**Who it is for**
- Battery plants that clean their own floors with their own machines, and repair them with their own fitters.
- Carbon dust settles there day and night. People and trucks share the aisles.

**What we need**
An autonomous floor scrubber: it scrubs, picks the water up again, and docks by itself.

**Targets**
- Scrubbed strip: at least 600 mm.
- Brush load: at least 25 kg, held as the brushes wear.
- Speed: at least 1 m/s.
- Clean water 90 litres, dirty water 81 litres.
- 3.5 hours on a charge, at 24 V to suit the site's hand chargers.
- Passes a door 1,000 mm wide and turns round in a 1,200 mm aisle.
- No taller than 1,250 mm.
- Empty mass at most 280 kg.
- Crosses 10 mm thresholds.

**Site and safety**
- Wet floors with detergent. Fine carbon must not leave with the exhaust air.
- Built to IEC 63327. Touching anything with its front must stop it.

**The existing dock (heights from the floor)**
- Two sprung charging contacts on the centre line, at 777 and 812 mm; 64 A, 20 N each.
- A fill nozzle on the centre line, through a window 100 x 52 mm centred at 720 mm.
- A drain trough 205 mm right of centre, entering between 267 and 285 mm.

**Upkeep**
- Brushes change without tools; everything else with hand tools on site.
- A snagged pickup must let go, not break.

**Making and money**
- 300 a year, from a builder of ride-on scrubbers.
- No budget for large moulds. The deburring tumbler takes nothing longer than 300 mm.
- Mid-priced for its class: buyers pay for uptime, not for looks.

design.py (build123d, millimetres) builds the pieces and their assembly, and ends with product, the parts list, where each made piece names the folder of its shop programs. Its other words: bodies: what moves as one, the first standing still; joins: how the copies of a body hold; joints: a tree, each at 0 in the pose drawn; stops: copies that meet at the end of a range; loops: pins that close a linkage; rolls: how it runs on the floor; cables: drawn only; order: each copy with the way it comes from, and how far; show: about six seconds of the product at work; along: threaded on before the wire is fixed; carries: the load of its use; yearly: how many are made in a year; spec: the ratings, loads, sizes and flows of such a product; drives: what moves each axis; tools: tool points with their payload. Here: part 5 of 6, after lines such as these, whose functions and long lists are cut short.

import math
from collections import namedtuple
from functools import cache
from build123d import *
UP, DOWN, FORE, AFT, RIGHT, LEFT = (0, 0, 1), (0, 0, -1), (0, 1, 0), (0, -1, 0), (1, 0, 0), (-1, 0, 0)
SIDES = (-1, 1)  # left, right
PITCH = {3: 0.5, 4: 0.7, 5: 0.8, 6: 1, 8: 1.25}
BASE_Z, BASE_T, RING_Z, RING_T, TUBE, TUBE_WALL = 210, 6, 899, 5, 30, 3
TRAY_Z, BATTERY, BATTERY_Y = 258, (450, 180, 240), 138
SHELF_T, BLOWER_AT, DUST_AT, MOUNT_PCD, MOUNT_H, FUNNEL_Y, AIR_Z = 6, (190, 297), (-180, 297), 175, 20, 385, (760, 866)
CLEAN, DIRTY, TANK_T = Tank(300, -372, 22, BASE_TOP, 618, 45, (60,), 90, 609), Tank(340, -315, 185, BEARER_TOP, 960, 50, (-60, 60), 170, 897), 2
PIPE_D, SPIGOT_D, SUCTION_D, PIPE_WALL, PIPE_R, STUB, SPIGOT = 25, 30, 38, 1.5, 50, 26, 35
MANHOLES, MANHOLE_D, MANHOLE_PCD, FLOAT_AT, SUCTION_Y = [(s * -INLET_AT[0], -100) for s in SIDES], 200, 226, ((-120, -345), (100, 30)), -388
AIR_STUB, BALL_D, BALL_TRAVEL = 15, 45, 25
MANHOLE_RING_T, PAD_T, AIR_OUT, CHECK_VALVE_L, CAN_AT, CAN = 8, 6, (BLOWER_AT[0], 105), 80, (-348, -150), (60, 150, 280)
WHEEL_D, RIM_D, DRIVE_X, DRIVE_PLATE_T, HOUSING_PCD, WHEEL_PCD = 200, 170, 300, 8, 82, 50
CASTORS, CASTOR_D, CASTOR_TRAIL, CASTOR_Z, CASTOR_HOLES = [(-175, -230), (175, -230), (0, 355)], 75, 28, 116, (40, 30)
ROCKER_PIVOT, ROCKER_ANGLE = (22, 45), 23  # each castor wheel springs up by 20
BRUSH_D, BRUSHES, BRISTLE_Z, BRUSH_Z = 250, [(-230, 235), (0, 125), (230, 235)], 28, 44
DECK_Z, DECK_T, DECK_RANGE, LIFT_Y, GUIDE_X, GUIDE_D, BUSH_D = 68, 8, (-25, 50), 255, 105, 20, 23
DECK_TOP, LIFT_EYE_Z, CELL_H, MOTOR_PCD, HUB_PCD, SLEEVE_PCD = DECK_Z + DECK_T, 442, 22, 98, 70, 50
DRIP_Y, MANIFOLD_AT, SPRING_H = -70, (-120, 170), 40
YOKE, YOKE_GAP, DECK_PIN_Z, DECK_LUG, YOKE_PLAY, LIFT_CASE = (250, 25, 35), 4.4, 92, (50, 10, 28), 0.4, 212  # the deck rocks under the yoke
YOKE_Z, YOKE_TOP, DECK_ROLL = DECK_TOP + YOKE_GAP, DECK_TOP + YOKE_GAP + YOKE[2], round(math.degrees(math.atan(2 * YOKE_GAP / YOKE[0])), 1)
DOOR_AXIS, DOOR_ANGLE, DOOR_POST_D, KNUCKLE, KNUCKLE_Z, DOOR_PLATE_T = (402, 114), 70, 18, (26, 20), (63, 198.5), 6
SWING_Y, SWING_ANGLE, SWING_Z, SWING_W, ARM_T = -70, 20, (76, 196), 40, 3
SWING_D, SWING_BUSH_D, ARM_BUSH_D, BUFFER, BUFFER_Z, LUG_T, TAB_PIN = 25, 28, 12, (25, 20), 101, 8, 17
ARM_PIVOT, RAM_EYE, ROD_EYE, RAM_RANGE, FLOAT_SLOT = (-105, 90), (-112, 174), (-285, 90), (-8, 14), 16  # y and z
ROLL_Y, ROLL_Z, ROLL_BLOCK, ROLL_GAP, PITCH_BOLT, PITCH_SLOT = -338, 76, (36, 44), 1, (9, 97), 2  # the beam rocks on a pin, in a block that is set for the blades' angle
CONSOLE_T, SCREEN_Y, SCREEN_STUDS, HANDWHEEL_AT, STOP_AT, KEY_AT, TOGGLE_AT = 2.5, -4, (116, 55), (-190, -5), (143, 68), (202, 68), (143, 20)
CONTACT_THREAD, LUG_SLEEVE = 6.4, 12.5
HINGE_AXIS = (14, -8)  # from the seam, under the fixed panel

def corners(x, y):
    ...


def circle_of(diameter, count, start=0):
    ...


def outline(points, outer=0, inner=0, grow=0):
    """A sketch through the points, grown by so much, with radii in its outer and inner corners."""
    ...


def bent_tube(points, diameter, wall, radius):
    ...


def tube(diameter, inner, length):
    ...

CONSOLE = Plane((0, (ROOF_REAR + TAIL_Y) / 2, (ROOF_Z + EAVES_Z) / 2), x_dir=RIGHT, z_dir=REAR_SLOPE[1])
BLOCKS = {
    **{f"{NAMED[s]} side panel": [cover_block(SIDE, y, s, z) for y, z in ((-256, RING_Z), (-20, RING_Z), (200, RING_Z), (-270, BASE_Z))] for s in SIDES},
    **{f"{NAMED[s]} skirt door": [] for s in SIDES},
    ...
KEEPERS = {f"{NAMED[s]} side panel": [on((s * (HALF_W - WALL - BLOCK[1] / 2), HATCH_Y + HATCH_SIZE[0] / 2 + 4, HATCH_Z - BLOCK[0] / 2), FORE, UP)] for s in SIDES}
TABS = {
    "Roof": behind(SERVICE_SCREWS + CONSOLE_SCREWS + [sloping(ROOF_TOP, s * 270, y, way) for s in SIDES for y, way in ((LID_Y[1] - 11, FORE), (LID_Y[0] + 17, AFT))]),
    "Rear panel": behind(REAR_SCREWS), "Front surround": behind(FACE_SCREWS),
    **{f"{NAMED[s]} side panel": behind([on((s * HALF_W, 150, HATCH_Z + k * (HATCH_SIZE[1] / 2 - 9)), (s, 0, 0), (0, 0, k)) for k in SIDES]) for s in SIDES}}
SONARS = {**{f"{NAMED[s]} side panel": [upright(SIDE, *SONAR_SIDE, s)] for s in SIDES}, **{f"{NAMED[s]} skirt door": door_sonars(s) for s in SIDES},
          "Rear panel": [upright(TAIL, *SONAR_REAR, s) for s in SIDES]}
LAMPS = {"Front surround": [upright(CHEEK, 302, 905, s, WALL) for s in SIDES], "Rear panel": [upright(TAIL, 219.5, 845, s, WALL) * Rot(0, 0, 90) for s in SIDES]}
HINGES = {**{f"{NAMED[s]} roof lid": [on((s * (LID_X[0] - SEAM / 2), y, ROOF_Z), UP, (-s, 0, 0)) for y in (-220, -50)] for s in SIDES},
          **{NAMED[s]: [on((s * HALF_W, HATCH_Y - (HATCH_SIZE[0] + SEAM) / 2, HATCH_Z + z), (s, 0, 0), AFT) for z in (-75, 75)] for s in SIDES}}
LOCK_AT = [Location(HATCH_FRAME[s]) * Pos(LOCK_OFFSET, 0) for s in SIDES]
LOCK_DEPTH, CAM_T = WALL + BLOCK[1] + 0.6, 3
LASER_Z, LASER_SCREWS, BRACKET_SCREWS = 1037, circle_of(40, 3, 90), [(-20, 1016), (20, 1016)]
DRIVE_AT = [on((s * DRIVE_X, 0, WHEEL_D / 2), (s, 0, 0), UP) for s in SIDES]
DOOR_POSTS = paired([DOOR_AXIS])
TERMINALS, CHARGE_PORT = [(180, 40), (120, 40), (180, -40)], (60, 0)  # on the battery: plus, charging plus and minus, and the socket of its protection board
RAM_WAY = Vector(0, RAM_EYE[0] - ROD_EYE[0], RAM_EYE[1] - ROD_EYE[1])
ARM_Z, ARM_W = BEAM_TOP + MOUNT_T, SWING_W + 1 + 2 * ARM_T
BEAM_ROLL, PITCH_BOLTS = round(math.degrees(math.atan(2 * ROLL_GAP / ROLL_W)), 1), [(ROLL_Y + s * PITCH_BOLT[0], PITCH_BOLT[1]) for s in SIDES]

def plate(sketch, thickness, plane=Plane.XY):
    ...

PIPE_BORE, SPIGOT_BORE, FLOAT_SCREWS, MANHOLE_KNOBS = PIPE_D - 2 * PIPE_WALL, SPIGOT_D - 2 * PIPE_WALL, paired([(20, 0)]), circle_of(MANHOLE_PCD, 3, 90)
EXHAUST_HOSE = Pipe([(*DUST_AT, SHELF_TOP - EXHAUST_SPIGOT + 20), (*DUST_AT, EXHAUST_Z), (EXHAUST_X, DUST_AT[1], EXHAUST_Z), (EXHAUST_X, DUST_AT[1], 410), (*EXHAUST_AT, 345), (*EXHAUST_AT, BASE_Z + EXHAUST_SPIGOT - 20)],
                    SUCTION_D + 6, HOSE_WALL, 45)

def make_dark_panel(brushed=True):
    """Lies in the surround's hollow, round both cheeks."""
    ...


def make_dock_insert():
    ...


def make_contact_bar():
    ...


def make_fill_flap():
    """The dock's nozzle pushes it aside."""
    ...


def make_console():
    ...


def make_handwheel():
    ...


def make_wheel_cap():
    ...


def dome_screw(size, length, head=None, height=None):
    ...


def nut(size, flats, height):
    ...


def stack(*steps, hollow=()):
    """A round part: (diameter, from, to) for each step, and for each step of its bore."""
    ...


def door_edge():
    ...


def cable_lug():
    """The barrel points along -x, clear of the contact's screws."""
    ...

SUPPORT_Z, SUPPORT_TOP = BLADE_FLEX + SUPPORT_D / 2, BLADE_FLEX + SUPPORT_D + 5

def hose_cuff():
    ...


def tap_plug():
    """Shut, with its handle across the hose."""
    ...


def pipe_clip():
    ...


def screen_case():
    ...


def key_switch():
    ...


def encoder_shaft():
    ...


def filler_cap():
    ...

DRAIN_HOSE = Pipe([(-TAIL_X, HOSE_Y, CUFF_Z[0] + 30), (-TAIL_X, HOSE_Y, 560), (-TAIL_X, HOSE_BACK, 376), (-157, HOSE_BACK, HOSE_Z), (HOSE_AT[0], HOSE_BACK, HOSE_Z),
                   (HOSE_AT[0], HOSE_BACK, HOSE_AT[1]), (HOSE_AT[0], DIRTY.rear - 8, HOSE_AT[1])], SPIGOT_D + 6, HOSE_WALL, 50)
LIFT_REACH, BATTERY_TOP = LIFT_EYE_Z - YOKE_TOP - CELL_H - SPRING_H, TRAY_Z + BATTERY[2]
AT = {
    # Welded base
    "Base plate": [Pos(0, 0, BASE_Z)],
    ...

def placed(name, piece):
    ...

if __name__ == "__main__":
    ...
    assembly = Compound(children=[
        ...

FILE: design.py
        *placed("Door edge", door_edge()),  # Door edge
        *placed("Dark panel", make_dark_panel()),  # Dark panel
        *placed("Dock insert", make_dock_insert()),  # Dock insert
        *placed("Insert screw", dome_screw(3.5, 9.5, 6.6, 2.9)),  # Insert screw
        *placed("Contact bar", make_contact_bar()),  # Contact bar
        *placed("Contact screw", dome_screw(4, 12)),  # Contact screw
        *placed("Lug sleeve", tube(12, 5.3, LUG_SLEEVE)),  # Lug sleeve
        *placed("Cable lug", cable_lug()),  # Cable lug
        *placed("Lug screw", dome_screw(5, 20)),  # Lug screw
        *placed("Fill flap", make_fill_flap()),  # Fill flap
        *placed("Console", make_console()),  # Console
        *placed("Screen case", screen_case()),  # Screen case
        *placed("Screen glass", plate(outline(corners(104, 65)), 1.5)),  # Screen glass
        *placed("Screen nut", nut(4, 7, 3.2)),  # Screen nut
        *placed("Stop button", stack((20, -30, -12), (22, -12, 0), (26, 0, 4), (18, 4, 16), (27, 16, 26))),  # Stop button
        *placed("Key switch", key_switch()),  # Key switch
        *placed("Switch nut", nut(22, 25, 4)),  # Switch nut
        *placed("Push button", stack((12, -16, 0), (15, 0, 2), (9, 2, 3))),  # Push button
        *placed("Mode switch", stack((12, -16, 0), (16, 0, 5), (6, 5, 20))),  # Mode switch
        *placed("Button nut", nut(12, 18, 6)),  # Button nut
        *placed("Encoder", stack((40, -35, -CONSOLE_T), (22, -CONSOLE_T, 9), hollow=((10.05, -10.05, 9),))),  # Encoder
        *placed("Encoder shaft", encoder_shaft()),  # Encoder shaft
        *placed("Handwheel", make_handwheel()),  # Handwheel
        *placed("Handwheel screw", dome_screw(3, 8, 5.6, 2.4)),  # Handwheel screw
        *placed("Wheel cap", make_wheel_cap()),  # Wheel cap
        *placed("Filler neck", stack((SPIGOT_D, -40, -6), (38, -6, 0), (76, 0, 4), (40, 4, 15), hollow=((SPIGOT_BORE, -40, 15),))),  # Filler neck
        *placed("Filler cap", filler_cap()),  # Filler cap
        *placed("Drain hose", bent_tube(*DRAIN_HOSE)),  # Drain hose
        *placed("Hose clamp", tube(DRAIN_HOSE.diameter + 1.6, DRAIN_HOSE.diameter, 12)),  # Hose clamp
        *placed("Hose cuff", hose_cuff()),  # Hose cuff
        *placed("Tap plug", tap_plug()),  # Tap plug
        *placed("Hose clip", pipe_clip()),  # Hose clip
    ])


# ======================================================================== What each piece is
def made(material, finish):
    return {"material": material, "finish": finish}


def standard(name, **words):
    return {"bought": name, **words}


def bought(name, finish, material, grams, **words):
    return {"bought": name, "finish": finish, "material": material, "grams": grams, **words}


def female(size, start, length, pitch=None):
    return {"male": False, "d": size, "pitch": pitch or PITCH[size], "from": list(start), "to": [*start[:2], start[2] + length]}


def male(*thread):
    return {**female(*thread), "male": True}


COATED, STAINLESS, ANODISED = made("mild steel S235", "#2a2b2d paint"), made("stainless steel 304", "stainless steel"), made("aluminium 6061-T6", "aluminium")
PAINTED, SMOKED = made("ABS", "#8e9092 paint"), made("acrylic", "#1c1c1e plastic")
PRINTED, SILVER_PRINT = made("PA12", "black plastic"), made("PA12", "#dcdee0 paint")
WHEEL_SERVO = "servo gear motor 24 V 400 W, planetary 25:1, with encoder and a brake with hand release"
BRUSH_GEARMOTOR = "brushless gear motor 24 V 200 W, 12:1, sealed"
DECK_ACTUATOR, SQUEEGEE_ACTUATOR = (f"self-locking linear actuator 24 V {newtons} N with end switches" for newtons in (1000, 500))
CASTOR, SUPPORT, DISC_BRUSH = "sprung swivel castor 75, 150 kg, gives 20 mm from 380 N at 8 N/mm", "swivel stem castor 40, M8", "disc brush 250 with slotted steel ring"
TYRE, DRAIN_VALVE = "press-on polyurethane tyre 200 x 50 on a steel band 170", "ball valve DN20 with gear motor 24 V 5 W, shuts without power, compression ends 25"
TORQUE_HINGE, CAM_LOCK = "concealed torque hinge 40, 1.5 N m", "cam lock M12 with detent"
SCREEN, ENCODER = "touch screen 10.1 inch, 12 V 8 W", "rotary encoder with detents, 5 V, 10 mm shaft"
BALL_FLOAT, BRAKE_RELEASE, HOSE_TAP = "ball float shut-off 45 with demister sock and hose clip", "brake release lever with detent and switch, for a Bowden cable", "drain hose cuff 30 with ball tap"

PIECES = {
    # Welded base
    "Base plate": COATED,
    "Rail": COATED,
    "Drive plate": COATED,
    "Castor post": COATED,
    "Castor pad": COATED,
    "Gusset": COATED,
    "Stop lug": COATED,
    "Swing plate": COATED,
    "Swing post": made("stainless steel 304", "stainless steel"),
    "Bumper plate": COATED,
    "Bumper leg": COATED,
    "Door post": STAINLESS,
    "Dowel": bought("grooved pin ISO 8740 8 x 24 A2", "stainless steel", "stainless steel 303", 9),
    # Drive wheels
    "Axle housing": ANODISED,
    "Bearing outer ring": standard("BEARING 6205"),
    "Bearing inner ring": standard("BEARING 6205"),
    "Outer spacer": made("aluminium 6061-T6", "aluminium"),
    "Inner spacer": made("aluminium 6061-T6", "aluminium"),
    "Shaft seal": bought("radial shaft seal 30 x 42 x 7", "black rubber", "rubber NBR", 9),
    "Axle": made("stainless steel 420", "stainless steel"),
    "Circlip": bought("circlip DIN 471 25 x 1.2", "blackened steel", "spring steel", 2, flexible=True),
    "Axle key": bought("parallel key DIN 6885 A 6 x 6 x 26", "steel", "steel C45", 7),
    "Drive motor": bought(WHEEL_SERVO, "black paint", "aluminium A380", 4600, threads=[female(6, (*p, -DRIVE_PLATE_T), -14) for p in circle_of(HOUSING_PCD, 4, 45)]),
    "Drive output": bought(WHEEL_SERVO, "steel", "alloy steel 42CrMo4", 165),
    "Housing screw": standard("ISO4762 M6x30 A2 with locking patch", finish="stainless steel"),
    "Wheel rim": ANODISED,
    "Tyre band": bought(TYRE, "blackened steel", "mild steel S235", 540),
    "Tyre": bought(TYRE, "dark grey rubber", "TPU", 430),
    "Tyre ring": COATED,
    "Tyre screw": standard("ISO7380 M5x12 A2 with locking patch", finish="blackened steel"),
    "Wheel screw": standard("ISO4762 M8x20 A2 with locking patch", finish="stainless steel"),
    # Castors
    "Castor plate": bought(CASTOR, "zinc steel", "mild steel S235", 350),
    "Castor fork": bought(CASTOR, "zinc steel", "mild steel S235", 260),
    "Castor rocker": bought(CASTOR, "zinc steel", "mild steel S235", 190),
    "Castor wheel": bought(CASTOR, "black rubber", "TPU", 170),
    "Castor screw": standard("ISO4762 M8x12 A2 with locking patch", finish="stainless steel"),
    # Brush deck
    "Guide sleeve": ANODISED,
    "Guide bush": bought("flanged polymer bush 20 x 23 x 21.5, with lead-in", "#d8c878 plastic", "acetal (POM)", 3),
    "Sleeve screw": standard("ISO4762 M5x16 with locking patch"),
    "Deck plate": ANODISED,
    "Deck lug": ANODISED,
    "Deck screw": standard("ISO4762 M5x20 A2 with locking patch", finish="stainless steel"),
    "Deck yoke": ANODISED,
    "Deck pin": bought("grooved clevis pin 10 x 50", "stainless steel", "stainless steel 420", 33),
    "Guide post": made("stainless steel 304", "stainless steel"),
    "Post washer": bought("heavy washer DIN 7349 8.4 x 21 x 4", "stainless steel", "stainless steel 304", 9),
    "Post screw": standard("ISO4762 M8x18 A2 with locking patch", finish="stainless steel"),
    "Brush motor": bought(BRUSH_GEARMOTOR, "black paint", "aluminium A380", 2900),
    "Brush shaft": bought(BRUSH_GEARMOTOR, "steel", "alloy steel 42CrMo4", 160, threads=[female(6, (0, 0, -9), 17)]),
    "Brush motor screw": standard("ISO4762 M6x18 A2 with locking patch", finish="stainless steel"),
    "Brush hub": ANODISED,
    "Magnet": standard("MAGNET 20x5"),
    "Drive pin": bought("grooved pin 8 x 18 with a tapered pilot, A2", "stainless steel", "stainless steel 303", 7),
    "Hub washer": bought("large washer 6.4 x 25 x 2", "stainless steel", "stainless steel 304", 7),
    "Hub screw": standard("ISO4762 M6x16 A2 with locking patch", finish="stainless steel"),
    "Brush block": bought(DISC_BRUSH, "black plastic", "PP", 620),
    "Brush ring": bought(DISC_BRUSH, "zinc steel", "steel DC01", 80),
    "Bristles": bought(DISC_BRUSH, "black plastic", "PA6", 220),
    "Manifold": bought("push-in manifold, one inlet 8 and three outlets 6", "black plastic", "PA6", 20),
    "Manifold screw": standard("ISO4762 M5x10 A2", finish="stainless steel"),
    "Drip fitting": bought("push-in fitting M8 for tube 6", "nickel", "brass CW617N", 9, threads=[male(8, (0, 0, 0), -DECK_T)]),
    "Lift case": bought(DECK_ACTUATOR, "aluminium", "aluminium 6063-T6", 950),
    "Lift rod": bought(DECK_ACTUATOR, "stainless steel", "stainless steel 304", 220, threads=[male(8, (0, 0, -LIFT_REACH), -10)]),
    "Load cell": bought("tension and compression load cell 2 kN, M8 stud and nut", "stainless steel", "stainless steel 304", 120, threads=[male(8, (0, 0, 0), -10), female(8, (0, 0, CELL_H), -12)]),
    "Deck mount": bought("rubber mount 30 x 40, 25 N/mm, M8 stud and nut", "black rubber", "rubber NR", 55, threads=[male(8, (0, 0, 0), -10), female(8, (0, 0, SPRING_H), -12)]),
    "Short pin": bought("grooved clevis pin 10 x 45", "stainless steel", "stainless steel 420", 30),
    "Long pin": bought("grooved clevis pin 10 x 52", "stainless steel", "stainless steel 420", 34),
    "Pin clip": standard("DIN6799 8", flexible=True),
    # Squeegee
    "Swing block": ANODISED,
    "Swing bush": bought("flanged polymer bush 25 x 28 x 22", "#d8c878 plastic", "acetal (POM)", 4),
    "Swing washer": bought("large washer 8.4 x 35 x 3", "stainless steel", "stainless steel 304", 21),
    "Swing screw": standard("ISO4762 M8x16 A2 with locking patch", finish="stainless steel"),
    "Buffer": bought("rubber buffer 25 x 20, M6 stud", "black rubber", "rubber NR", 20, threads=[male(6, (0, 0, 0), LUG_T)]),
    "Squeegee arm": STAINLESS,
    "Arm bush": bought("polymer plain bush 10 x 12 x 3", "#d8c878 plastic", "acetal (POM)", 0.15),
    "Roll block": ANODISED,
    "Pitch washer": standard("ISO7089 M6", finish="stainless steel"),
    "Pitch screw": standard("ISO4762 M6x60 A2 with locking patch", finish="stainless steel"),
    "Pitch nut": standard("ISO4032 M6", finish="stainless steel"),
    "Mount plate": STAINLESS,
    "Roll lug": STAINLESS,
    "Ram case": bought(SQUEEGEE_ACTUATOR, "aluminium", "aluminium 6063-T6", 600),
    "Ram rod": bought(SQUEEGEE_ACTUATOR, "stainless steel", "stainless steel 304", 150),
    "Beam top": STAINLESS,
    "Front wall": STAINLESS,
    "Rear wall": STAINLESS,
    "Suction port": STAINLESS,
    "Port cuff": bought("push-on hose cuff 38, without a clip", "dark grey rubber", "rubber EPDM", 16),
    "Front blade": made("rubber NR", "#e0452c rubber"),
    "Rear blade": made("rubber NR", "#e0452c rubber"),
    "Front strap": STAINLESS,
    "Rear strap": STAINLESS,
    "Front strap screw": standard("ISO7380 M5x10 A2 with locking patch", finish="stainless steel"),
    "Rear strap screw": standard("ISO7380 M5x12 A2 with locking patch", finish="stainless steel"),
    "Tip block": made("PA12", "grey plastic"),
    "Tip screw": standard("ISO4762 M5x20 A2 with locking patch", finish="stainless steel"),
    "Tab pin": bought("grooved pin ISO 8740 5 x 12 A2", "stainless steel", "stainless steel 303", 2),
    "Support tab": STAINLESS,
    "Support stem": bought(SUPPORT, "stainless steel", "stainless steel 304", 20, threads=[male(8, (0, 0, SUPPORT_TOP + 6), ARM_Z + 4 - SUPPORT_TOP)]),
    "Support fork": bought(SUPPORT, "stainless steel", "stainless steel 304", 40),
    "Support wheel": bought(SUPPORT, "black rubber", "TPU", 28),
    "Support nut": standard("ISO4032 M8", finish="stainless steel"),
    "Knob washer": standard("ISO7089 M8", finish="stainless steel"),
    "Squeegee knob": bought("cross knob 54, stainless M8 x 14", "#f0561e plastic", "PA6-GF30", 28, threads=[male(8, (0, 0, 0), -14)]),
    "Roller sleeve": made("stainless steel 303", "stainless steel"),
    "Guard roller": made("acetal (POM)", "black plastic"),
    "Roller washer": standard("ISO7089 M8", finish="blackened steel"),
    "Roller screw": standard("ISO7380 M8x40 A2 with locking patch", finish="blackened steel"),
    # Clean tank, battery and laser slot
    "Clean tank floor": STAINLESS,
    "Clean tank wrap": STAINLESS,
    "Clean tank front": STAINLESS,
    "Clean tank baffle": STAINLESS,
    "Clean tank top": STAINLESS,
    "Outlet nipple": STAINLESS,
    "Outlet coupling": bought("push-in straight connector 8", "black plastic", "PA6", 6),
    "Pipe stub": STAINLESS,
    "Stop end": bought("push-fit stop end 25", "white plastic", "PP", 12),
    "Overflow pipe": STAINLESS,
    "Hose spigot": STAINLESS,
    "Hose end": bought("hose cuff 30 with worm-drive clip", "dark grey rubber", "rubber EPDM", 20),
    "Suction cuff": bought("hose cuff 38 with worm-drive clip", "dark grey rubber", "rubber EPDM", 28),
    "Float pad": STAINLESS,
    "Clean float": bought("reed level sensor 370 long with flange gasket, 24 V", "stainless steel", "stainless steel 304", 150),
    "Recovery float": bought("reed level sensor 200 long with flange gasket, 24 V", "stainless steel", "stainless steel 304", 110),
    "Float screw": standard("ISO4762 M4x8 A2", finish="stainless steel"),
    "Tank screw": standard("ISO4762 M6x8 A2", finish="stainless steel"),
    "Bearer screw": standard("ISO4017 M6x16", finish="stainless steel"),
    "Battery tray": COATED,
    "Tray screw": standard("ISO4762 M6x10 with locking patch"),
    "Tray nut": standard("CLINCH M6"),
    "Battery": bought("LiFePO4 battery 25.6 V 160 Ah with protection board, thermistors, CAN, key input and a switched charge port", "dark blue paint", "steel DC01", 36000, threads=[female(8, (*p, BATTERY[2] + 14), -12) for p in TERMINALS[:2]]),
    "Main fuse": bought("battery terminal fuse 58 V 150 A, M8, with cover", "red plastic", "PBT-GF30", 70, threads=[male(8, (0, 0, 0), -10)]),
    "Charge fuse": bought("battery terminal fuse 58 V 80 A, M8, with cover", "red plastic", "PBT-GF30", 70, threads=[male(8, (0, 0, 0), -10)]),
    "Battery screw": standard("ISO4762 M6x10 with locking patch"),
    "Detergent can": bought("detergent can 2.5 l with vented suction cap", "white plastic", "HDPE", 160),
    "Can holder": STAINLESS,
    "Can screw": standard("ISO4762 M5x8"),
    "Front laser": bought("safety laser scanner 270 degrees, 24 V 4 W, type 3 with two OSSD outputs and speed-switched fields", "black plastic", "PC", 600),
    "Slot wall": made("aluminium 5052-H32", "grey paint"),
    "Slot floor": made("aluminium 5052-H32", "grey paint"),
    "Slot floor screw": standard("ISO7380 M5x8"),
    "Slot nut": standard("CLINCH M5"),
    "Slot screw": standard("ISO4762 M5x10"),
    # Welded upper frame
    "Foot": COATED,
    "Post": COATED,
    "Front bearer": COATED,
    "Rear bearer": COATED,
    "Low bearer": COATED,
    "Runner": COATED,
    "Top ring": COATED,
    "Lift lug": COATED,
    "Foot screw": standard("ISO4762 M6x12 with locking patch"),
    "Rivet nut": bought("flush-head rivet nut M6 x 15", "zinc steel", "mild steel S235", 3, threads=[female(6, (0, 0, 0), -15)]),
    # Recovery tank and plumbing
    "Recovery tank floor": STAINLESS,
    "Recovery tank wrap": STAINLESS,
    "Recovery tank front": STAINLESS,
    "Recovery tank baffle": STAINLESS,
    "Recovery tank top": STAINLESS,
    "Rinse pipe": STAINLESS,
    "Suction elbow": STAINLESS,
    "Air pipe": STAINLESS,
    "Manhole ring": STAINLESS,
    "Rinse coupling": bought("self-sealing hose coupling, compression end 12", "brass", "brass CW617N", 80),
    "Debris basket": made("PP", "black plastic"),
    "Float cage": bought(BALL_FLOAT, "black plastic", "PP", 45),
    "Float ball": bought(BALL_FLOAT, "white plastic", "PP", 9),
    "Manhole gasket": made("foam", "black rubber"),
    "Manhole lid": made("acrylic", "clear"),
    "Manhole knob": bought("cross knob 28, stainless M5 x 16", "black plastic", "PA6-GF30", 8, threads=[male(5, (0, 0, 0), -16)]),
    "Side stand": COATED,
    "Stand screw": standard("ISO4762 M6x10"),
    "Solution valve": bought("solenoid valve 24 V 6 W, shut without power", "black plastic", "PA6-GF30", 220),
    "Solution pump": bought("diaphragm pump 24 V 30 W, 3 l/min", "black plastic", "PA6-GF30", 620),
    "Solution filter": bought("line strainer 80 mesh, with a dosing port", "white plastic", "PP", 110),
    "Dosing pump": bought("peristaltic dosing pump 24 V 5 W", "blue plastic", "PA6", 210),
    "Drain valve": bought(DRAIN_VALVE, "stainless steel", "stainless steel 304", 800),
    "Valve plug": bought(DRAIN_VALVE, "stainless steel", "stainless steel 304", 120),
    "Charge socket": bought("two-pole charging socket 80 A with pilot contact", "grey plastic", "PC", 140),
    "Release base": bought(BRAKE_RELEASE, "zinc steel", "steel DC01", 130),
    "Release lever": bought(BRAKE_RELEASE, "red plastic", "PA6-GF30", 30),
    "Unit screw": standard("ISO4762 M5x8"),
    "Stand nut": standard("CLINCH M5"),
    "Union": bought("rubber pipe coupling 25 with a worm-drive clip on each end", "black rubber", "rubber EPDM", 35),
    "Check valve": bought("flap check valve DN20, opens at 3 mbar, compression ends 25", "stainless steel", "stainless steel 304", 290),
    "Fill pipe": STAINLESS,
    "Drain pipe": STAINLESS,
    "Drain spout": STAINLESS,
    # Shelf: blower and dust module
    "Shelf": COATED,
    "Shelf screw": standard("ISO4762 M6x20"),
    "Funnel": made("PA12", "black paint"),
    "Funnel ring": bought("O-ring 25 x 2.5 EPDM", "black rubber", "rubber EPDM", 0.5),
    "Funnel gasket": made("foam", "black rubber"),
    "Blower mount": bought("rubber mount 20 x 20, M6 stud and nut", "black rubber", "rubber NR", 20, threads=[male(6, (0, 0, 0), -6), female(6, (0, 0, MOUNT_H), -8)]),
    "Blower": bought("two-stage bypass blower 24 V 550 W, brushless with its own drive and an enable input", "aluminium", "aluminium A380", 2600),
    "Blower screw": standard("ISO4762 M6x10 with locking patch"),
    "Dust floor": STAINLESS,
    "Dust collar": STAINLESS,
    "Dust shell": STAINLESS,
    "Dust flange": STAINLESS,
    "Dust cartridge": bought("washable water-repellent HEPA H13 cartridge 110 x 48 x 191.5 over two 4 mm foam end seals", "white plastic", "PET", 260),
    "Dust gasket": made("foam", "black rubber"),
    "Dust lid": made("aluminium 5052-H32", "aluminium"),
    "Dust lid screw": standard("ISO4762 M4x10 A2", finish="stainless steel"),
    "Dust foot screw": standard("ISO4762 M5x8"),
    "Exhaust spigot": STAINLESS,
    "Exhaust hose": bought("spiral hose 38 x 3", "dark grey rubber", "rubber EPDM", 240, flexible=True, tube=EXHAUST_HOSE.diameter),
    "Exhaust clamp": bought("worm-drive hose clip 32 to 50", "stainless steel", "stainless steel 304", 11, flexible=True),
    "Funnel screw": standard("ISO4762 M5x10"),
    # Electronics
    "Electronics box": made("aluminium 5052-H32", "aluminium"),
    "Box screw": standard("ISO4762 M6x16"),
    "Grommet": bought("round cable entry plate 56 with sealing membranes, IP65", "black rubber", "rubber EPDM", 8),
    "Shelf grommet": bought("round cable entry plate 56 with sealing membranes, IP65, for 6 mm plate", "black rubber", "rubber EPDM", 9),
    "Hose grommet": bought("cable grommet 26", "black rubber", "rubber EPDM", 1.5),
    "Lead grommet": bought("cable grommet 9", "black rubber", "rubber EPDM", 0.5),
    "Cord grip": bought("cable entry plate with strain-relieving membranes, for a slot 76 x 22", "black rubber", "rubber EPDM", 12),
    "Hose edging": bought("edge grommet for a slot 260 x 54", "black rubber", "rubber EPDM", 13),
    "Wheel drive": bought("servo drive 24 V 25 A, 75 A peak, CAN, with brake output and safe torque off", "black paint", "aluminium 6063-T6", 480),
    "Brush drive": bought("brushless drive 24 V 15 A, 30 A peak, CAN", "dark blue paint", "aluminium 6063-T6", 280),
    "Contactor": bought("DC contactor 24 V 200 A with mirror contact and pre-charge resistor", "black plastic", "PBT-GF30", 430),
    "Fuse block": bought("blade fuse block 32 V, two feeds and a minus bus: 3 x 40 A, 3 x 20 A, 2 x 10 A, 3 A", "black plastic", "PBT-GF30", 220),
    "Computer": bought("fanless computer 12 V 35 W with inertial unit and CAN", "dark grey paint", "aluminium 6063-T6", 900),
    "Router": bought("wireless router 12 V 4 W, fed through its network lead", "light grey paint", "aluminium 6063-T6", 130),
    "DC converter": bought("DC converter 24 V to 12 V 10 A", "aluminium", "aluminium 6063-T6", 220),
    "Safety relay": bought("safety relay 24 V with three two-channel inputs", "yellow plastic", "PA6", 230),
    "Device screw": standard("ISO7380 M4x6"),
    "Standoff": standard("STANDOFF M3x10"),
    "IO board": made("FR4", "green plastic"),
    "Board screw": standard("ISO7045 M3x8"),
    "Box lid": made("aluminium 5052-H32", "aluminium"),
    "Box lid screw": standard("ISO7380 M4x6"),
    "Box nut": standard("CLINCH M4"),
    "Fan nut": standard("CLINCH M4"),
    "Box fan": bought("fan 80 x 25, 24 V 2 W, with filter guard", "black plastic", "PBT-GF30", 110),
    "Box vent": bought("filter guard 80", "black plastic", "ABS", 20),
    "Fan screw": standard("ISO7380 M4x35"),
    "Vent screw": standard("ISO7380 M4x10"),
    "Fuse cover": made("acrylic", "clear"),
    "Fuse cover screw": standard("ISO7380 M4x8"),
    # Under the roof
    "Roof rib": COATED,
    "Clinch nut": standard("CLINCH M5"),
    "Router nut": standard("CLINCH M4"),
    "Router screw": standard("ISO7380 M4x8"),
    "Rib screw": standard("ISO4762 M5x8"),
    "Rib edging": bought("edge grommet for a slot 100 x 26", "black rubber", "rubber EPDM", 5),
    "Laser bracket": COATED,
    "Bracket screw": standard("ISO4762 M5x8"),
    "Top laser": bought("laser scanner 360 degrees, 12 V 5 W", "black plastic", "PC", 260, threads=[female(4, (*p, 0), 10) for p in LASER_SCREWS]),
    "Laser screw": standard("ISO4762 M4x10"),
    "Laser cap": PRINTED,
    "Camera pod": made("PA12", "grey paint"),
    "Depth camera": bought("depth camera, USB 5 V 3 W", "dark grey paint", "aluminium A380", 75),
    "Camera window": SMOKED,
    "Pod screw": standard("ISO4762 M5x10"),
    # Covers
    "Roof": PAINTED,
    "Left roof lid": PAINTED,
    "Right roof lid": PAINTED,
    "Service cover": PAINTED,
    "Left side panel": PAINTED,
    "Right side panel": PAINTED,
    "Side hatch": PAINTED,
    "Front surround": PAINTED,
    "Bumper": PAINTED,
    "Left skirt door": PAINTED,
    "Right skirt door": PAINTED,
    "Door knuckle": COATED,
    "Door arm": COATED,
    "Stop tab": COATED,
    "Door bar": COATED,
    "Door bush": bought("flanged polymer bush 18 x 20 x 17", "#d8c878 plastic", "acetal (POM)", 2),
    "Door washer": bought("large washer 8.4 x 24 x 2", "stainless steel", "stainless steel 304", 6),
    "Door screw": standard("ISO4762 M8x16 A2 with locking patch", finish="stainless steel"),
    "Door catch": bought("magnetic catch 50 N", "black plastic", "PA6", 18),

    "Catch screw": standard("ISO7380 M4x8 A2 with locking patch", finish="stainless steel"),
    "Rear panel": PAINTED,
    "Rear hatch": PAINTED,
    "Left rear lens": SMOKED,
    "Right rear lens": SMOKED,
    "Front lens": SMOKED,
    "Cover block": made("ABS", "black plastic"),
    "Block screw": bought("socket screw M5 x 25 with captive washer 15", "zinc steel", "mild steel S235", 6, threads=[male(5, (0, 0, -3.8), -20)]),
    "Panel angle": STAINLESS,
    "Angle screw": bought("socket screw M5 x 10 with captive washer 15", "zinc steel", "mild steel S235", 4, threads=[male(5, (0, 0, 0), -8.8)]),
    "Screw tab": STAINLESS,
    "Cover screw": standard("ISO7380 M5x8", finish="blackened steel"),
    "Panel screw": standard("ISO7380 M5x12", finish="blackened steel"),
    "Panel washer": standard("ISO7089 M5"),
    "Fixed leaf": bought(TORQUE_HINGE, "grey paint", "zinc", 14),
    "Moving leaf": bought(TORQUE_HINGE, "grey paint", "zinc", 12),
    "Lid handle": SILVER_PRINT,
    "Lock body": bought(CAM_LOCK, "blackened steel", "zinc", 16, threads=[male(12, (0, 0, 0), -20, 1)]),
    "Lock plug": bought(CAM_LOCK, "chrome", "zinc", 10, threads=[female(4, (0, 0, -LOCK_DEPTH - CAM_T), 10)]),
    "Lock nut": standard("ISO4035 M12x1"),
    "Lock cam": STAINLESS,
    "Cam washer": standard("ISO7089 M4"),
    "Cam screw": standard("ISO7380 M4x8 with locking patch"),
    "Sonar": bought("twin ultrasonic sensor 24 V", "black plastic", "ABS", 35),
    "Lamp": bought("LED warning lamp 24 V 2 W", "orange plastic", "PC", 22),
    "Front visor": made("PA12", "grey paint"),
    "Rear visor": SILVER_PRINT,
    "Drop sensor": bought("time-of-flight drop sensor 24 V, field 70 degrees wide", "black plastic", "ABS", 8),
    "Scoop window": SMOKED,
    "Roof window": SMOKED,
    "Roof camera": bought("wide-angle camera, USB 5 V 2 W", "black plastic", "ABS", 60),
    "Touch edge": bought("safety contact edge 24 V, 22 x 18, 184 long, switches at 3 mm and gives 12", "#8e9092 rubber", "rubber EPDM", 40),
    "Door edge": bought("safety contact edge 24 V, 22 x 18, 540 long, switches at 3 mm and gives 12", "#8e9092 rubber", "rubber EPDM", 115),
    "Dark panel": made("aluminium 5052-H32", "#46484b paint"),
    "Dock insert": made("PA12", "#46484b paint"),
    "Insert screw": standard("TAPPING 3.5x9.5"),
    "Contact bar": made("copper", "nickel"),
    "Contact screw": standard("ISO7380 M4x12"),
    "Lug sleeve": bought("copper spacer sleeve 5.3 x 12 x 12.5", "nickel", "copper", 10),
    "Cable lug": bought("cable lug 16 mm2, M5", "nickel", "copper", 9),
    "Lug screw": standard("ISO7380 M5x20 A2 with locking patch", finish="stainless steel"),
    "Fill flap": made("rubber EPDM", "black rubber"),
    # Console
    "Console": made("aluminium 5052-H32", "#dcdee0 paint"),
    "Screen case": bought(SCREEN, "#c8cacc paint", "aluminium 6063-T6", 750, threads=[male(4, (*p, 0), -10) for p in corners(*SCREEN_STUDS)]),
    "Screen glass": bought(SCREEN, "#2c2d2f plastic", "glass", 100),
    "Screen nut": standard("ISO4032 M4"),
    "Stop button": bought("emergency stop button 22, two break contacts 24 V", "#d01e1e plastic", "PA6", 40, threads=[male(22, (0, 0, 0), -12, 1)]),
    "Key switch": bought("key switch 22, 24 V 3 A", "black plastic", "PA6", 45, threads=[male(22, (0, 0, 0), -12, 1)]),
    "Switch nut": bought("switch nut M22 x 1", "black plastic", "PA6", 2, threads=[female(22, (0, 0, 0), 4, 1)]),
    "Push button": bought("push button M12, 24 V 2 A", "stainless steel", "stainless steel 303", 9, threads=[male(12, (0, 0, 0), -12, 1)]),
    "Mode switch": bought("toggle switch M12, 24 V 3 A", "chrome", "brass C360", 14, threads=[male(12, (0, 0, 0), -12, 1)]),
    "Button nut": standard("ISO4035 M12x1"),
    "Encoder": bought(ENCODER, "aluminium", "zinc", 130, threads=[male(22, (0, 0, 9), -11, 1)]),
    "Encoder shaft": bought(ENCODER, "steel", "stainless steel 303", 18, threads=[female(3, (0, 0, 22), -8)]),
    "Handwheel": PRINTED,
    "Handwheel screw": standard("ISO7045 M3x8"),
    "Wheel cap": made("aluminium 5052-H32", "aluminium"),
    "Filler neck": bought("filler neck 40 with hose barb 30", "#c8cacc plastic", "ABS", 40, threads=[male(40, (0, 0, 15), -11, 3)]),
    "Filler cap": bought("vented filler cap 40", "#c8cacc plastic", "PP", 45, threads=[female(40, (0, 0, 4), 12, 3)]),
    # Drain hose
    "Drain hose": bought("drain hose 30 x 3", "#262626 rubber", "rubber EPDM", 420, flexible=True, tube=DRAIN_HOSE.diameter),
    "Hose clamp": bought("worm-drive hose clip 25 to 40", "stainless steel", "stainless steel 304", 9, flexible=True),
    "Hose cuff": bought(HOSE_TAP, "#262626 plastic", "PVC", 100),
    "Tap plug": bought(HOSE_TAP, "#262626 plastic", "PVC", 25),
    "Hose clip": bought("snap-in clip for 43 mm waste pipe", "#262626 plastic", "ABS", 7),
}


# ======================================================================== Names of copies
def every(*names):
    return [f"{name}-{k}" for name in names for k in range(1, len(AT[name]) + 1)]


def share(k, count, *names):
    """The k-th of so many equal shares of each piece's copies."""
    return [copy for name in names for copy in every(name)[k * len(AT[name]) // count:(k + 1) * len(AT[name]) // count]]


def on_cover(cover, name, table):
    return [copy for copy, owner in zip(every(name), (owner for owner, places in table for _ in places)) if owner == cover]


def blocks_of(cover):
    return on_cover(cover, "Cover block", [*BLOCKS.items(), *KEEPERS.items()])


def hinges_of(door, leaf):
    return on_cover(door, leaf, HINGES.items())


def bonded_to(cover):
    return blocks_of(cover) + [copy for name, table in (("Screw tab", TABS), ("Sonar", SONARS), ("Lamp", LAMPS)) for copy in on_cover(cover, name, table.items())]


def frame_of(copy):
    name, k = copy.rsplit("-", 1)
    return Plane(AT[name][int(k) - 1])


def xyz(vector):
    return [round(v, 5) + 0.0 for v in Vector(vector)]


def bearing_rings(k, ring):
    return every(f"Bearing {ring} ring")[k::2]


HANDS, LIDS = list(enumerate(("left", "right"))), list(enumerate(("Left roof lid", "Right roof lid")))
DOORS = ("Left skirt door", "Right skirt door")
BEAM = every("Beam top", "Front wall", "Rear wall", "Suction port")
BODIES = {
    "chassis": ["Base plate-1"],
    **{f"{hand} wheel": share(k, 2, "Axle", "Inner spacer", "Circlip", "Axle key", "Drive output", "Wheel rim", "Tyre band", "Tyre", "Tyre ring", "Tyre screw", "Wheel screw") + bearing_rings(k, "inner") for k, hand in HANDS},
    "deck yoke": every("Deck yoke", "Guide post", "Post washer", "Post screw", "Lift rod", "Deck mount", "Load cell"),
    "deck": every("Deck plate", "Deck lug", "Deck screw", "Deck pin", "Brush motor", "Brush motor screw", "Manifold", "Manifold screw", "Drip fitting") + ["Pin clip-6"],
    **{f"brush {k + 1}": share(k, 3, "Brush shaft", "Brush hub", "Magnet", "Drive pin", "Hub washer", "Hub screw", "Brush block", "Brush ring", "Bristles") for k in range(3)},
    "swing": every("Swing block", "Swing bush") + ["Short pin-2", "Long pin-1", "Pin clip-2", "Pin clip-3"],
    "squeegee arm": every("Squeegee arm", "Arm bush", "Roll block", "Pitch washer", "Pitch screw", "Pitch nut"),
    "squeegee": BEAM + every("Mount plate", "Roll lug", "Front blade", "Rear blade", "Front strap", "Rear strap", "Front strap screw", "Rear strap screw", "Tip block", "Tip screw",
                             "Tab pin", "Support tab", "Support stem", "Support nut", "Knob washer", "Squeegee knob", "Roller sleeve", "Roller washer", "Roller screw") + ["Port cuff-1", "Long pin-3", "Pin clip-5"],
    "ram case": ["Ram case-1"], "ram rod": ["Ram rod-1", "Long pin-2", "Pin clip-4"],
    **{copy.lower().replace("-", " "): [copy] for copy in every("Castor fork", "Castor rocker", "Castor wheel", "Support fork", "Support wheel", "Guard roller")},
    **{f"{hand} door": [f"{door}-1", *bonded_to(door)] + share(k, 2, "Door knuckle", "Door arm", "Stop tab", "Door bar", "Door bush", "Door edge") for (k, hand), door in zip(HANDS, DOORS)},
    **{lid.lower(): every(lid) + share(k, 2, "Lid handle") + hinges_of(lid, "Moving leaf") for k, lid in LIDS},
    **{f"{hand} hatch": share(k, 2, "Side hatch", "Lock body", "Lock nut") + hinges_of(hand.title(), "Moving leaf") for k, hand in HANDS},
    **{f"{hand} lock": share(k, 2, "Lock plug", "Lock cam", "Cam washer", "Cam screw") for k, hand in HANDS},
    "drain valve": every("Valve plug"), "float ball": every("Float ball"), "hose tap": every("Tap plug"), "brake release": every("Release lever"),
    "handwheel": every("Encoder shaft", "Handwheel", "Handwheel screw", "Wheel cap")}


# ======================================================================== Joins
def to_one(copy, others, kind):
    return [[other, copy, kind] for other in others]


def in_pairs(first, second, kind):
    return [[a, b, kind] for a, b in zip(first, second)]


def tank_seams(tank):
    floor, wrap, front, top = (f"{tank} {part}-1" for part in ("floor", "wrap", "front", "top"))
    baffles = every(f"{tank} baffle")
    return to_one(floor, [wrap, front, *baffles], "weld") + to_one(wrap, [front, top, *baffles], "weld") + to_one(front, [top, *baffles], "weld")


CLINCHED = {"Clinch nut": ["Roof rib-1"] * 2 + ["Roof rib-2"] * 4, "Router nut": ["Roof rib-2"] * 2, "Stand nut": ["Side stand-1"] * 8 + ["Side stand-2"] * 6, "Slot nut": ["Slot wall-1"] * 4,
            "Tray nut": ["Battery tray-1"] * 4, "Box nut": ["Electronics box-1"] * len(AT["Box nut"]), "Fan nut": ["Box lid-1"] * 10}
RIVETED = ["Rear bearer-1", "Runner-1", "Rear bearer-1", "Runner-2"] + ["Front bearer-1"] * 4 + ["Low bearer-1"] * 2
JOINS = [
    *to_one("Base plate-1", every("Rail", "Drive plate", "Castor post", "Gusset", "Swing plate", "Swing post", "Bumper leg", "Door post"), "weld"), *in_pairs(every("Drive plate"), every("Rail"), "weld"),
    *to_one("Bumper plate-1", every("Bumper leg"), "weld"), *to_one("Base plate-1", every("Dowel"), "press"), *in_pairs(every("Exhaust spigot"), every("Dust floor", "Base plate"), "weld"),
    *in_pairs(every("Door arm", "Stop tab", "Door bar"), every("Door knuckle", "Door knuckle", "Door arm"), "weld"), *in_pairs(every("Door bush"), sorted(every("Door knuckle") * 2), "press"),
    *in_pairs(every("Door bar", "Door edge"), every(*DOORS) * 2, "glue"), *in_pairs(every("Panel angle"), every("Left side panel", "Right side panel"), "glue"),
    *in_pairs(every("Castor pad"), every("Castor post"), "weld"), *in_pairs(every("Stop lug"), every("Castor pad"), "weld"), ["Swing post-1", "Swing plate-1", "weld"],
    *(join for k, post in enumerate(every("Castor post")) for join in to_one(post, share(k, 3, "Gusset"), "weld")),
    *in_pairs(every("Foot"), every("Post"), "weld"), *to_one("Top ring-1", every("Post"), "weld"), *to_one("Rear bearer-1", every("Post")[::2] + every("Runner"), "weld"),
    *to_one("Front bearer-1", every("Post")[1::2] + every("Runner"), "weld"), *to_one("Low bearer-1", every("Post")[1::2] + every("Lift lug"), "weld"),
    *tank_seams("Clean tank"), *tank_seams("Recovery tank"),
    *to_one("Dust floor-1", every("Dust collar", "Dust shell"), "weld"), ["Dust flange-1", "Dust shell-1", "weld"],
    *in_pairs(every("Outlet nipple", "Pipe stub", "Hose spigot", "Rinse pipe", "Suction elbow"),
              every("Clean tank wrap", "Clean tank front", "Recovery tank floor", "Clean tank floor", "Clean tank top", "Recovery tank wrap", "Dust shell", "Recovery tank floor", "Recovery tank wrap"), "weld"),
    ["Float pad-1", "Clean tank top-1", "weld"], ["Overflow pipe-1", "Clean tank floor-1", "weld"], *to_one("Recovery tank top-1", ["Float pad-2", *every("Manhole ring", "Air pipe")], "weld"),
    *to_one("Beam top-1", every("Tab pin"), "press"), *to_one("Beam top-1", BEAM[1:], "weld"), *to_one("Mount plate-1", every("Roll lug"), "weld"),
    *in_pairs(every("Bearing outer ring", "Shaft seal"), every("Axle housing") * 3, "press"), *in_pairs(every("Bearing inner ring"), every("Axle") * 2, "press"),
    *in_pairs(every("Tyre band"), every("Wheel rim"), "press"), *in_pairs(every("Guide bush"), every("Guide sleeve") * 2, "press"), *to_one("Swing block-1", every("Swing bush"), "press"),
    *to_one("Squeegee arm-1", every("Arm bush"), "press"),
    *(join for k, hub in enumerate(every("Brush hub")) for join in to_one(hub, share(k, 3, "Magnet"), "glue") + to_one(hub, share(k, 3, "Drive pin"), "press")),
    *(join for k, disc in enumerate(every("Brush ring")) for join in to_one(disc, share(k, 3, "Magnet"), "magnet")),
    ["Outlet coupling-1", "Outlet nipple-1", "crimp"], *to_one("Check valve-1", ["Pipe stub-1", "Fill pipe-1"], "crimp"), ["Stop end-1", "Pipe stub-3", "crimp"], *to_one("Drain valve-1", every("Drain pipe", "Drain spout"), "crimp"),
    ["Rinse coupling-1", "Rinse pipe-1", "crimp"], *to_one("Electronics box-1", every("Standoff", "Grommet"), "press"), *to_one("Shelf-1", every("Shelf grommet"), "press"),
    ["Pipe stub-2", "Union-1", "clamp"], ["Drain pipe-1", "Union-1", "clamp"], ["Float cage-1", "Air pipe-1", "clamp"], ["Debris basket-1", "Recovery tank top-1", "rests"],
    *in_pairs(every("Exhaust hose") * 2, every("Exhaust spigot"), "clamp"), *to_one("Exhaust hose-1", every("Exhaust clamp"), "clamp"), ["Funnel gasket-1", "Funnel-1", "glue"],
    ["Funnel ring-1", "Funnel-1", "press"],
    *(join for nuts, sheets in CLINCHED.items() for join in in_pairs(every(nuts), sheets, "press")),
    *in_pairs(every("Rivet nut"), RIVETED, "crimp"),  # drawn without the bulge that setting raises behind the wall
    *in_pairs(every("Hose end", "Suction cuff"), ["Hose spigot-1", "Air pipe-1", "Blower-1", "Blower-1", "Hose spigot-3", "Filler neck-1", "Suction elbow-1"], "clamp"),
    ["Port cuff-1", "Suction port-1", "press"],  # pulls off when the beam snags
    ["Detergent can-1", "Base plate-1", "rests"], ["Laser cap-1", "Top laser-1", "snap"],
    *(join for cover in BLOCKS for join in to_one(f"{cover}-1", bonded_to(cover), "glue")),
    ["Filler neck-1", "Roof-1", "glue"],
    *(join for k, lid in LIDS for join in to_one("Roof-1", hinges_of(lid, "Fixed leaf"), "glue") + to_one(f"{lid}-1", hinges_of(lid, "Moving leaf") + share(k, 2, "Lid handle"), "glue")),
    *(join for k, hand in HANDS for join in to_one(f"{hand.title()} side panel-1", hinges_of(hand.title(), "Fixed leaf") + share(k, 2, "Scoop window"), "glue")
      + to_one(f"Side hatch-{k + 1}", hinges_of(hand.title(), "Moving leaf"), "glue")),
    *to_one("Front surround-1", every("Front lens", "Front visor"), "glue"), *to_one("Rear panel-1", every("Left rear lens", "Right rear lens", "Rear visor", "Hose clip"), "glue"),
    *in_pairs(every("Drop sensor"), every("Front visor", "Rear visor"), "glue"), *to_one("Service cover-1", every("Roof window", "Roof camera"), "glue"),
    *to_one("Camera pod-1", every("Depth camera", "Camera window"), "glue"),
    *in_pairs(every("Touch edge", "Fill flap", "Wheel cap", "Hose cuff"), every("Bumper", "Dark panel", "Handwheel", "Drain hose"), "glue"),
    ["Drain hose-1", "Hose spigot-2", "clamp"], ["Hose clamp-1", "Drain hose-1", "clamp"], ["Hose cuff-1", "Hose clip-1", "snap"]]


# ======================================================================== Joints and drives
def joint(name, parent, moves, at, axis, kind="hinge", **words):
    return {"name": name, "type": kind, "on": parent, "moves": moves, "at": xyz(at), "axis": xyz(Vector(axis).normalized()), **words}


def spinning(piece, parents):
    """Each copy turns about its own z axis."""
    return [joint(name := copy.lower().replace("-", " "), parent, name, frame_of(copy).origin, frame_of(copy).z_dir) for copy, parent in zip(every(piece), parents)]


def door_joint(name, door, axis, **words):
    return joint(name, "chassis", name, (HINGES[door][0] * Pos(HINGE_AXIS[0], 0, HINGE_AXIS[1])).position, axis, range=[0, 95],
                 holds_by=[hinges_of(door, leaf)[0] for leaf in ("Fixed leaf", "Moving leaf")], **words)


JOINTS = [
    *(joint(f"{hand} wheel", "chassis", f"{hand} wheel", DRIVE_AT[k].position, LEFT) for k, hand in HANDS),
    joint("deck lift", "chassis", "deck yoke", (0, LIFT_Y, YOKE_TOP), UP, "slide", range=list(DECK_RANGE)),
    joint("deck roll", "deck yoke", "deck", (0, LIFT_Y, DECK_PIN_Z), FORE, range=[-DECK_ROLL, DECK_ROLL], after={"deck lift": 20}, holds_by="load"),
    *(joint(f"brush {k + 1}", "deck", f"brush {k + 1}", (*at, BRUSH_Z), UP) for k, at in enumerate(BRUSHES)),
    joint("squeegee swing", "chassis", "swing", (0, SWING_Y, SWING_Z[0]), UP, range=[-SWING_ANGLE, SWING_ANGLE]),
    joint("squeegee arm", "swing", "squeegee arm", (0, *ARM_PIVOT), LEFT), joint("ram eye", "swing", "ram case", (0, *RAM_EYE), LEFT),
    joint("squeegee roll", "squeegee arm", "squeegee", (0, ROLL_Y, ROLL_Z), FORE, range=[-BEAM_ROLL, BEAM_ROLL], after={"squeegee lift": RAM_RANGE[1]}, holds_by="load"),
    joint("squeegee lift", "ram case", "ram rod", (0, *ROD_EYE), RAM_WAY, "slide", range=list(RAM_RANGE)),
    *spinning("Castor fork", ["chassis"] * 3), *spinning("Castor wheel", [f"castor rocker {k}" for k in (1, 2, 3)]),
    *(joint(f"castor rocker {k}", f"castor fork {k}", f"castor rocker {k}", (x, y + ROCKER_PIVOT[0], ROCKER_PIVOT[1]), LEFT, range=[0, ROCKER_ANGLE], holds_by=[f"Castor fork-{k}", f"Castor rocker-{k}"])
      for k, (x, y) in enumerate(CASTORS, 1)),
    *spinning("Support fork", ["squeegee"] * 2), *spinning("Support wheel", ["support fork 1", "support fork 2"]), *spinning("Guard roller", ["squeegee"] * 2),
    *(joint(f"{hand} door", "chassis", f"{hand} door", (*DOOR_POSTS[k], KNUCKLE_Z[0]), (0, 0, -SIDES[k]), range=[0, DOOR_ANGLE], holds_by=share(k, 2, "Door catch", "Door bar")) for k, hand in HANDS),
    joint("float ball", "chassis", "float ball", frame_of("Float ball-1").origin, UP, "slide", range=[0, BALL_TRAVEL], holds_by="load"),
    joint("hose tap", "chassis", "hose tap", frame_of("Tap plug-1").origin, frame_of("Tap plug-1").z_dir, range=[0, 90], holds_by=every("Hose cuff", "Tap plug")),
    joint("brake release", "chassis", "brake release", frame_of("Release lever-1").origin, RIGHT, range=[0, 60], holds_by=every("Release base", "Release lever")),
    joint("drain valve", "chassis", "drain valve", frame_of("Valve plug-1").origin, UP, range=[0, 90]),
    *(door_joint(lid.lower(), lid, (0, -SIDES[k], 0)) for k, lid in LIDS),
    *(door_joint(f"{hand} hatch", hand.title(), (0, 0, -SIDES[k]), after={f"{hand} lock": 90}) for k, hand in HANDS),
    *(joint(f"{hand} lock", f"{hand} hatch", f"{hand} lock", LOCK_AT[k].position, LEFT, holds_by=share(k, 2, "Lock body", "Lock plug")) for k, hand in HANDS),
    joint("handwheel", "chassis", "handwheel", frame_of("Handwheel-1").origin, CONSOLE.z_dir, holds_by=every("Encoder", "Encoder shaft"))]

DRIVES = [
    *({"joint": f"{hand} wheel", "by": share(k, 2, "Drive motor", "Drive output"), "rated": 28, "peak": 80, "speed": 690, "brake": True} for k, hand in HANDS),
    *({"joint": f"brush {k + 1}", "by": share(k, 3, "Brush motor", "Brush shaft"), "rated": 7, "peak": 14, "speed": 1440} for k in range(3)),
    # Both actuators have no brake, but hold by their self-locking screws
    {"joint": "deck lift", "by": every("Lift case", "Lift rod"), "rated": 1000, "peak": 1200, "speed": 15, "brake": True},
    {"joint": "squeegee lift", "by": every("Ram case", "Ram rod"), "rated": 500, "peak": 600, "speed": 10, "brake": True},
    {"joint": "drain valve", "by": every("Drain valve", "Valve plug"), "rated": 2, "peak": 3, "speed": 18}]


# ======================================================================== Order of assembly
def put(copies, way=None, travel=None):
    return [{"put": copies, "from": xyz(way), "travel": travel} if way else {"put": copies}]


def moves(copies, *path):
    return [{"put": copies, "path": [xyz(move) for move in path]}]


def axial(copies, travel, way=UP):
    """Each copy comes in along an axis of its own; those that share a direction share a step."""
    steps = {}
    for copy in copies:
        frame = frame_of(copy)
        steps.setdefault(tuple(xyz(frame.from_local_coords(way) - frame.origin)), []).append(copy)
    return [step for direction, together in steps.items() for step in put(together, direction, travel)]


def group(name, *steps):
    return [{"group": name, "steps": [step for some in steps for step in some]}]


def one_by_one(names, way, travel):
    return [step for name in names for step in put(every(name), way, travel)]


def wheel_steps(k, hand):
    out, own = Vector(SIDES[k], 0, 0), lambda *names: share(k, 2, *names)
    inboard, outboard = zip(bearing_rings(k, "outer"), bearing_rings(k, "inner"))
    return [*group(f"{hand} axle", put(own("Axle housing")), put(list(outboard), -out, 50), put(own("Outer spacer", "Inner spacer"), -out, 40), put(list(inboard), -out, 25),
                   put(own("Shaft seal"), out, 15), put(own("Axle"), out, 100), put(own("Circlip"), -out, 45), put(own("Axle key"), UP, 50)),
            *put([f"@{hand} axle"], out, 160), *moves(own("Drive motor", "Drive output"), -out * 40, (0, 0, -200)), *put(own("Housing screw"), out, 110),
            *group(f"{hand} tyred rim", put(own("Wheel rim")), put(own("Tyre band", "Tyre"), out, 60), put(own("Tyre ring"), out, 20), put(own("Tyre screw"), out, 20)),
            *put([f"@{hand} tyred rim"], out, 80), *put(own("Wheel screw"), out, 50)]


def hub_steps(k):
    own = lambda *names: share(k, 3, *names)
    return [*put(own("Brush motor", "Brush shaft"), UP, 60), *put(own("Brush motor screw"), UP, 130),
            *group(f"hub {k + 1}", put(own("Brush hub")), put(own("Magnet", "Drive pin"), DOWN, 30)), *put([f"@hub {k + 1}"], DOWN, 40),
            *put(own("Hub washer"), DOWN, 10), *put(own("Hub screw"), DOWN, 25)]


def tank_steps(tank):
    return [*put([f"{tank} floor-1"]), *one_by_one([f"{tank} {part}" for part in ("wrap", "baffle", "front", "top")], UP, 420)]


def pin_steps(pin, clip, travel):
    return [*put([pin], RIGHT, travel), *axial([clip], 30, RIGHT)]


def fitted_out(cover, *more):
    """A cover with all that is bonded to it."""
    blocks, tabs, sonars, lamps = ([copy for copy in bonded_to(cover) if copy.startswith(name)] for name in ("Cover block", "Screw tab", "Sonar", "Lamp"))
    keepers = blocks[len(BLOCKS[cover]):]
    return group(cover, put([f"{cover}-1"]), axial(blocks[:len(BLOCKS[cover])], 40, RIGHT), axial(keepers, 40, UP), axial(tabs + lamps, 15, DOWN), axial(sonars, 30), *more)


def hung(door, copies):
    """The hinges come from behind the panel, and the door from outside."""
    leaves = hinges_of(door, "Fixed leaf") + hinges_of(door, "Moving leaf")
    out = frame_of(leaves[0]).z_dir
    return [*put(leaves, -out, 40), *put(copies, out, 80)]


def clinched(sheet, nuts):
    """A sheet with its nuts pressed in."""
    return group(f"{sheet} with nuts", put([sheet]), axial(nuts, 12))


def side_steps(k, hand):
    out, own, panel = Vector(SIDES[k], 0, 0), lambda *names: share(k, 2, *names), f"{hand.title()} side panel"
    return [*fitted_out(panel, axial(own("Scoop window"), 30), put(own("Panel angle"), -out, 40), hung(hand.title(), own("Side hatch")), put(own("Lock body", "Lock plug"), out, 45),
                        *(put(own(name), -out, 45) for name in ("Lock nut", "Lock cam", "Cam washer", "Cam screw"))), *put([f"@{panel}"], out, 150)]


def door_steps(k, hand):
    """Swung open, each door goes up over its post."""
    out, own = Vector(SIDES[k], 1, 0).normalized(), lambda *names: share(k, 2, *names)
    frame = group(f"{hand} door frame", put(own("Door knuckle")), put(own("Door arm"), DOWN, 20), put(own("Stop tab"), UP, 20), put(own("Door bar"), DOWN, 30), axial(own("Door bush"), 25))
    swung = {"turn": {"at": [*DOOR_POSTS[k], 0], "axis": [0, 0, -SIDES[k]], "angle": DOOR_ANGLE - 10}}
    return [*fitted_out(DOORS[k], put(own("Door edge"), out, 40), frame, put([f"@{hand} door frame"], -out, 80)), put([f"@{DOORS[k]}"], DOWN, 300)[0] | swung,
            *put(own("Door washer"), DOWN, 70), *put(own("Door screw"), DOWN, 70)]


def screws_of(*covers):
    return [copy for cover in covers for copy in on_cover(cover, "Block screw", BLOCKS.items())]


def side_screw_steps(k, hand):
    """The upper screws are passed in ahead of the recovery tank; in service they are reached through the hatch."""
    *upper, lower = screws_of(f"{hand.title()} side panel")
    gap, steps = Vector(SIDES[k] * (DIRTY.x - 26), DIRTY.front + 30, RING_Z - 55), moves([lower], (0, 0, -60), (0, -200, 0))
    for copy in upper + share(k, 2, "Angle screw"):
        x, y, z = gap - frame_of(copy).origin
        steps += moves([copy], (0, 0, z), (0, y, 0), (x, 0, 0), (0, 0, 150))
    return steps


ORDER = [
    # The welded base, with its running gear
    *put(every("Base plate")), *one_by_one(("Rail", "Drive plate", "Castor post", "Gusset", "Swing plate", "Swing post", "Castor pad", "Stop lug", "Bumper leg", "Bumper plate", "Door post"), DOWN, 200),
    *put(every("Dowel") + ["Exhaust spigot-2"], UP, 40), *moves(every("Door catch"), (0, 0, 15), (0, 60, 0)), *put(every("Catch screw"), UP, 20),
    *(step for k, hand in HANDS for step in wheel_steps(k, hand)),
    *put(every("Castor plate", "Castor fork", "Castor rocker", "Castor wheel"), DOWN, 130), *put(every("Castor screw"), DOWN, 125),
    *(step for k, hand in HANDS for step in group(f"{hand} guide", put(share(k, 2, "Guide sleeve")), put([f"Guide bush-{k + 1}"], DOWN, 25), put([f"Guide bush-{k + 3}"], UP, 25))
      + put([f"@{hand} guide"], UP, 100)),
    *put(every("Sleeve screw"), UP, 100), *put(every("Cord grip", "Hose edging"), UP, 30),
    # Laser slot and clean tank
    *put(every("Front laser"), UP, 110),
    *group("slot liner", put(every("Slot wall")), axial(every("Slot nut"), 40), put(every("Lead grommet"), AFT, 40), put(every("Slot floor"), FORE, 120), put(every("Slot floor screw"), FORE, 120)),
    *put(every("Slot screw")[:2], UP, 110), *put(["@slot liner"], UP, 120), *put(every("Slot screw")[2:], UP, 120),
    *group("clean tank", tank_steps("Clean tank"), axial(["Outlet nipple-1", "Pipe stub-1", "Pipe stub-3", "Hose spigot-1", "Float pad-1"], 40), put(every("Overflow pipe"), DOWN, 420),
           axial(["Outlet coupling-1", "Hose end-1"], 40), put(every("Clean float"), UP, 400), put(share(0, 2, "Float screw"), UP, 50)),
    *put(["@clean tank"], UP, 450), *put(every("Tank screw"), UP, 450), *put(every("Stop end"), DOWN, 40),
    *clinched("Battery tray-1", every("Tray nut")), *put(["@Battery tray-1 with nuts"], UP, 450),
    *put(every("Tray screw"), UP, 450),
    *clinched("Side stand-2", every("Stand nut")[8:]), *put(["@Side stand-2 with nuts"], UP, 450), *put(share(1, 2, "Stand screw"), UP, 450),
    # Upper frame and brush deck
    *group("upper frame", put(every("Top ring")), one_by_one(("Post", "Foot"), DOWN, 700), put(every("Rear bearer"), AFT, 200), put(every("Runner"), DOWN, 450),
           put(every("Front bearer", "Low bearer"), FORE, 200), put(every("Lift lug"), FORE, 200), axial(every("Rivet nut"), 30)),
    *put(["@upper frame"], UP, 700), *put(every("Foot screw"), UP, 30),
    *put(every("Can holder"), LEFT, 150), *put(every("Can screw"), UP, 320), *moves(every("Detergent can"), (0, 0, 115), (-150, 0, 0)),
    *group("yoke", put(every("Deck yoke")), put(every("Guide post"), UP, 50), one_by_one(("Post washer", "Post screw"), DOWN, 30), one_by_one(("Load cell", "Deck mount"), UP, 220),
           put(every("Lift case", "Lift rod"), UP, 220)),
    *group("deck", put(every("Deck plate")), put(every("Deck lug"), UP, 30), put(every("Deck screw"), DOWN, 50), *(hub_steps(k) for k in range(3)),
           one_by_one(("Manifold", "Manifold screw", "Drip fitting"), UP, 130), put(["@yoke"], UP, 130), axial(every("Deck pin"), 60), axial(["Pin clip-6"], 30, RIGHT)),
    *put(["@deck"], DOWN, 480), *pin_steps("Short pin-1", "Pin clip-1", 60),
    # Recovery tank, plumbing and air
    *group("recovery tank", put(["Recovery tank floor-1"]), moves(every("Rinse pipe"), (0, 0, 340)), tank_steps("Recovery tank")[1:],
           axial(["Pipe stub-2", "Hose spigot-2", "Float pad-2", *every("Manhole ring", "Air pipe")], 40), put(every("Suction elbow"), AFT, 130),
           axial(["Hose end-2", "Suction cuff-1"], 40),
           put(every("Debris basket"), UP, 120), moves(every("Float cage", "Float ball"), (0, 0, -20), Vector(MANHOLES[1]) - Vector(AIR_OUT), (0, 0, 140)),
           one_by_one(("Manhole gasket", "Manhole lid", "Manhole knob"), UP, 40), put(every("Recovery float"), UP, 230), put(share(1, 2, "Float screw"), UP, 50)),
    *moves(["@recovery tank"], (0, 0, 30), (0, 40, 0), (0, 0, 320)), *moves(every("Bearer screw")[::2], (0, 0, 20), (0, -150, 0)), *moves(every("Bearer screw")[1::2], (0, 0, 20), (0, 260, 0)),
    *moves(every("Rinse coupling"), (0, 0, -16), (150, 0, 0)),
    # The battery slides in from the left, and comes out that way with the side panel and its stand off
    *moves(every("Battery"), (0, 0, 2), (-700, 0, 0)), *moves(every("Battery screw"), (0, 0, 290), (-700, 0, 0)), *one_by_one(("Main fuse", "Charge fuse"), UP, 30),
    *clinched("Side stand-1", every("Stand nut")[:8]), *moves(["@Side stand-1 with nuts"], (0, 0, 2), (-200, 0, 0)), *put(share(0, 2, "Stand screw"), UP, 30), *put(every("Hose grommet"), LEFT, 120),
    *moves(every("Check valve"), (0, 25, 0), (0, 0, 10), (0, 400, 0)), *put(every("Fill pipe"), FORE, 450),
    *moves(every("Union"), (0, 0, -25), (150, 0, 0)), *moves(every("Drain pipe"), (0, 0, -25), (150, 0, 0)), *moves(every("Drain valve", "Valve plug"), (0, 25, 0), (150, 0, 0)),
    *put(every("Drain spout"), FORE, 300), *put(every("Solution valve", "Solution pump", "Solution filter", "Dosing pump"), LEFT, 150),
    *put(every("Charge socket"), RIGHT, 150), *put(every("Release base", "Release lever"), RIGHT, 150), *axial(every("Unit screw"), 130),
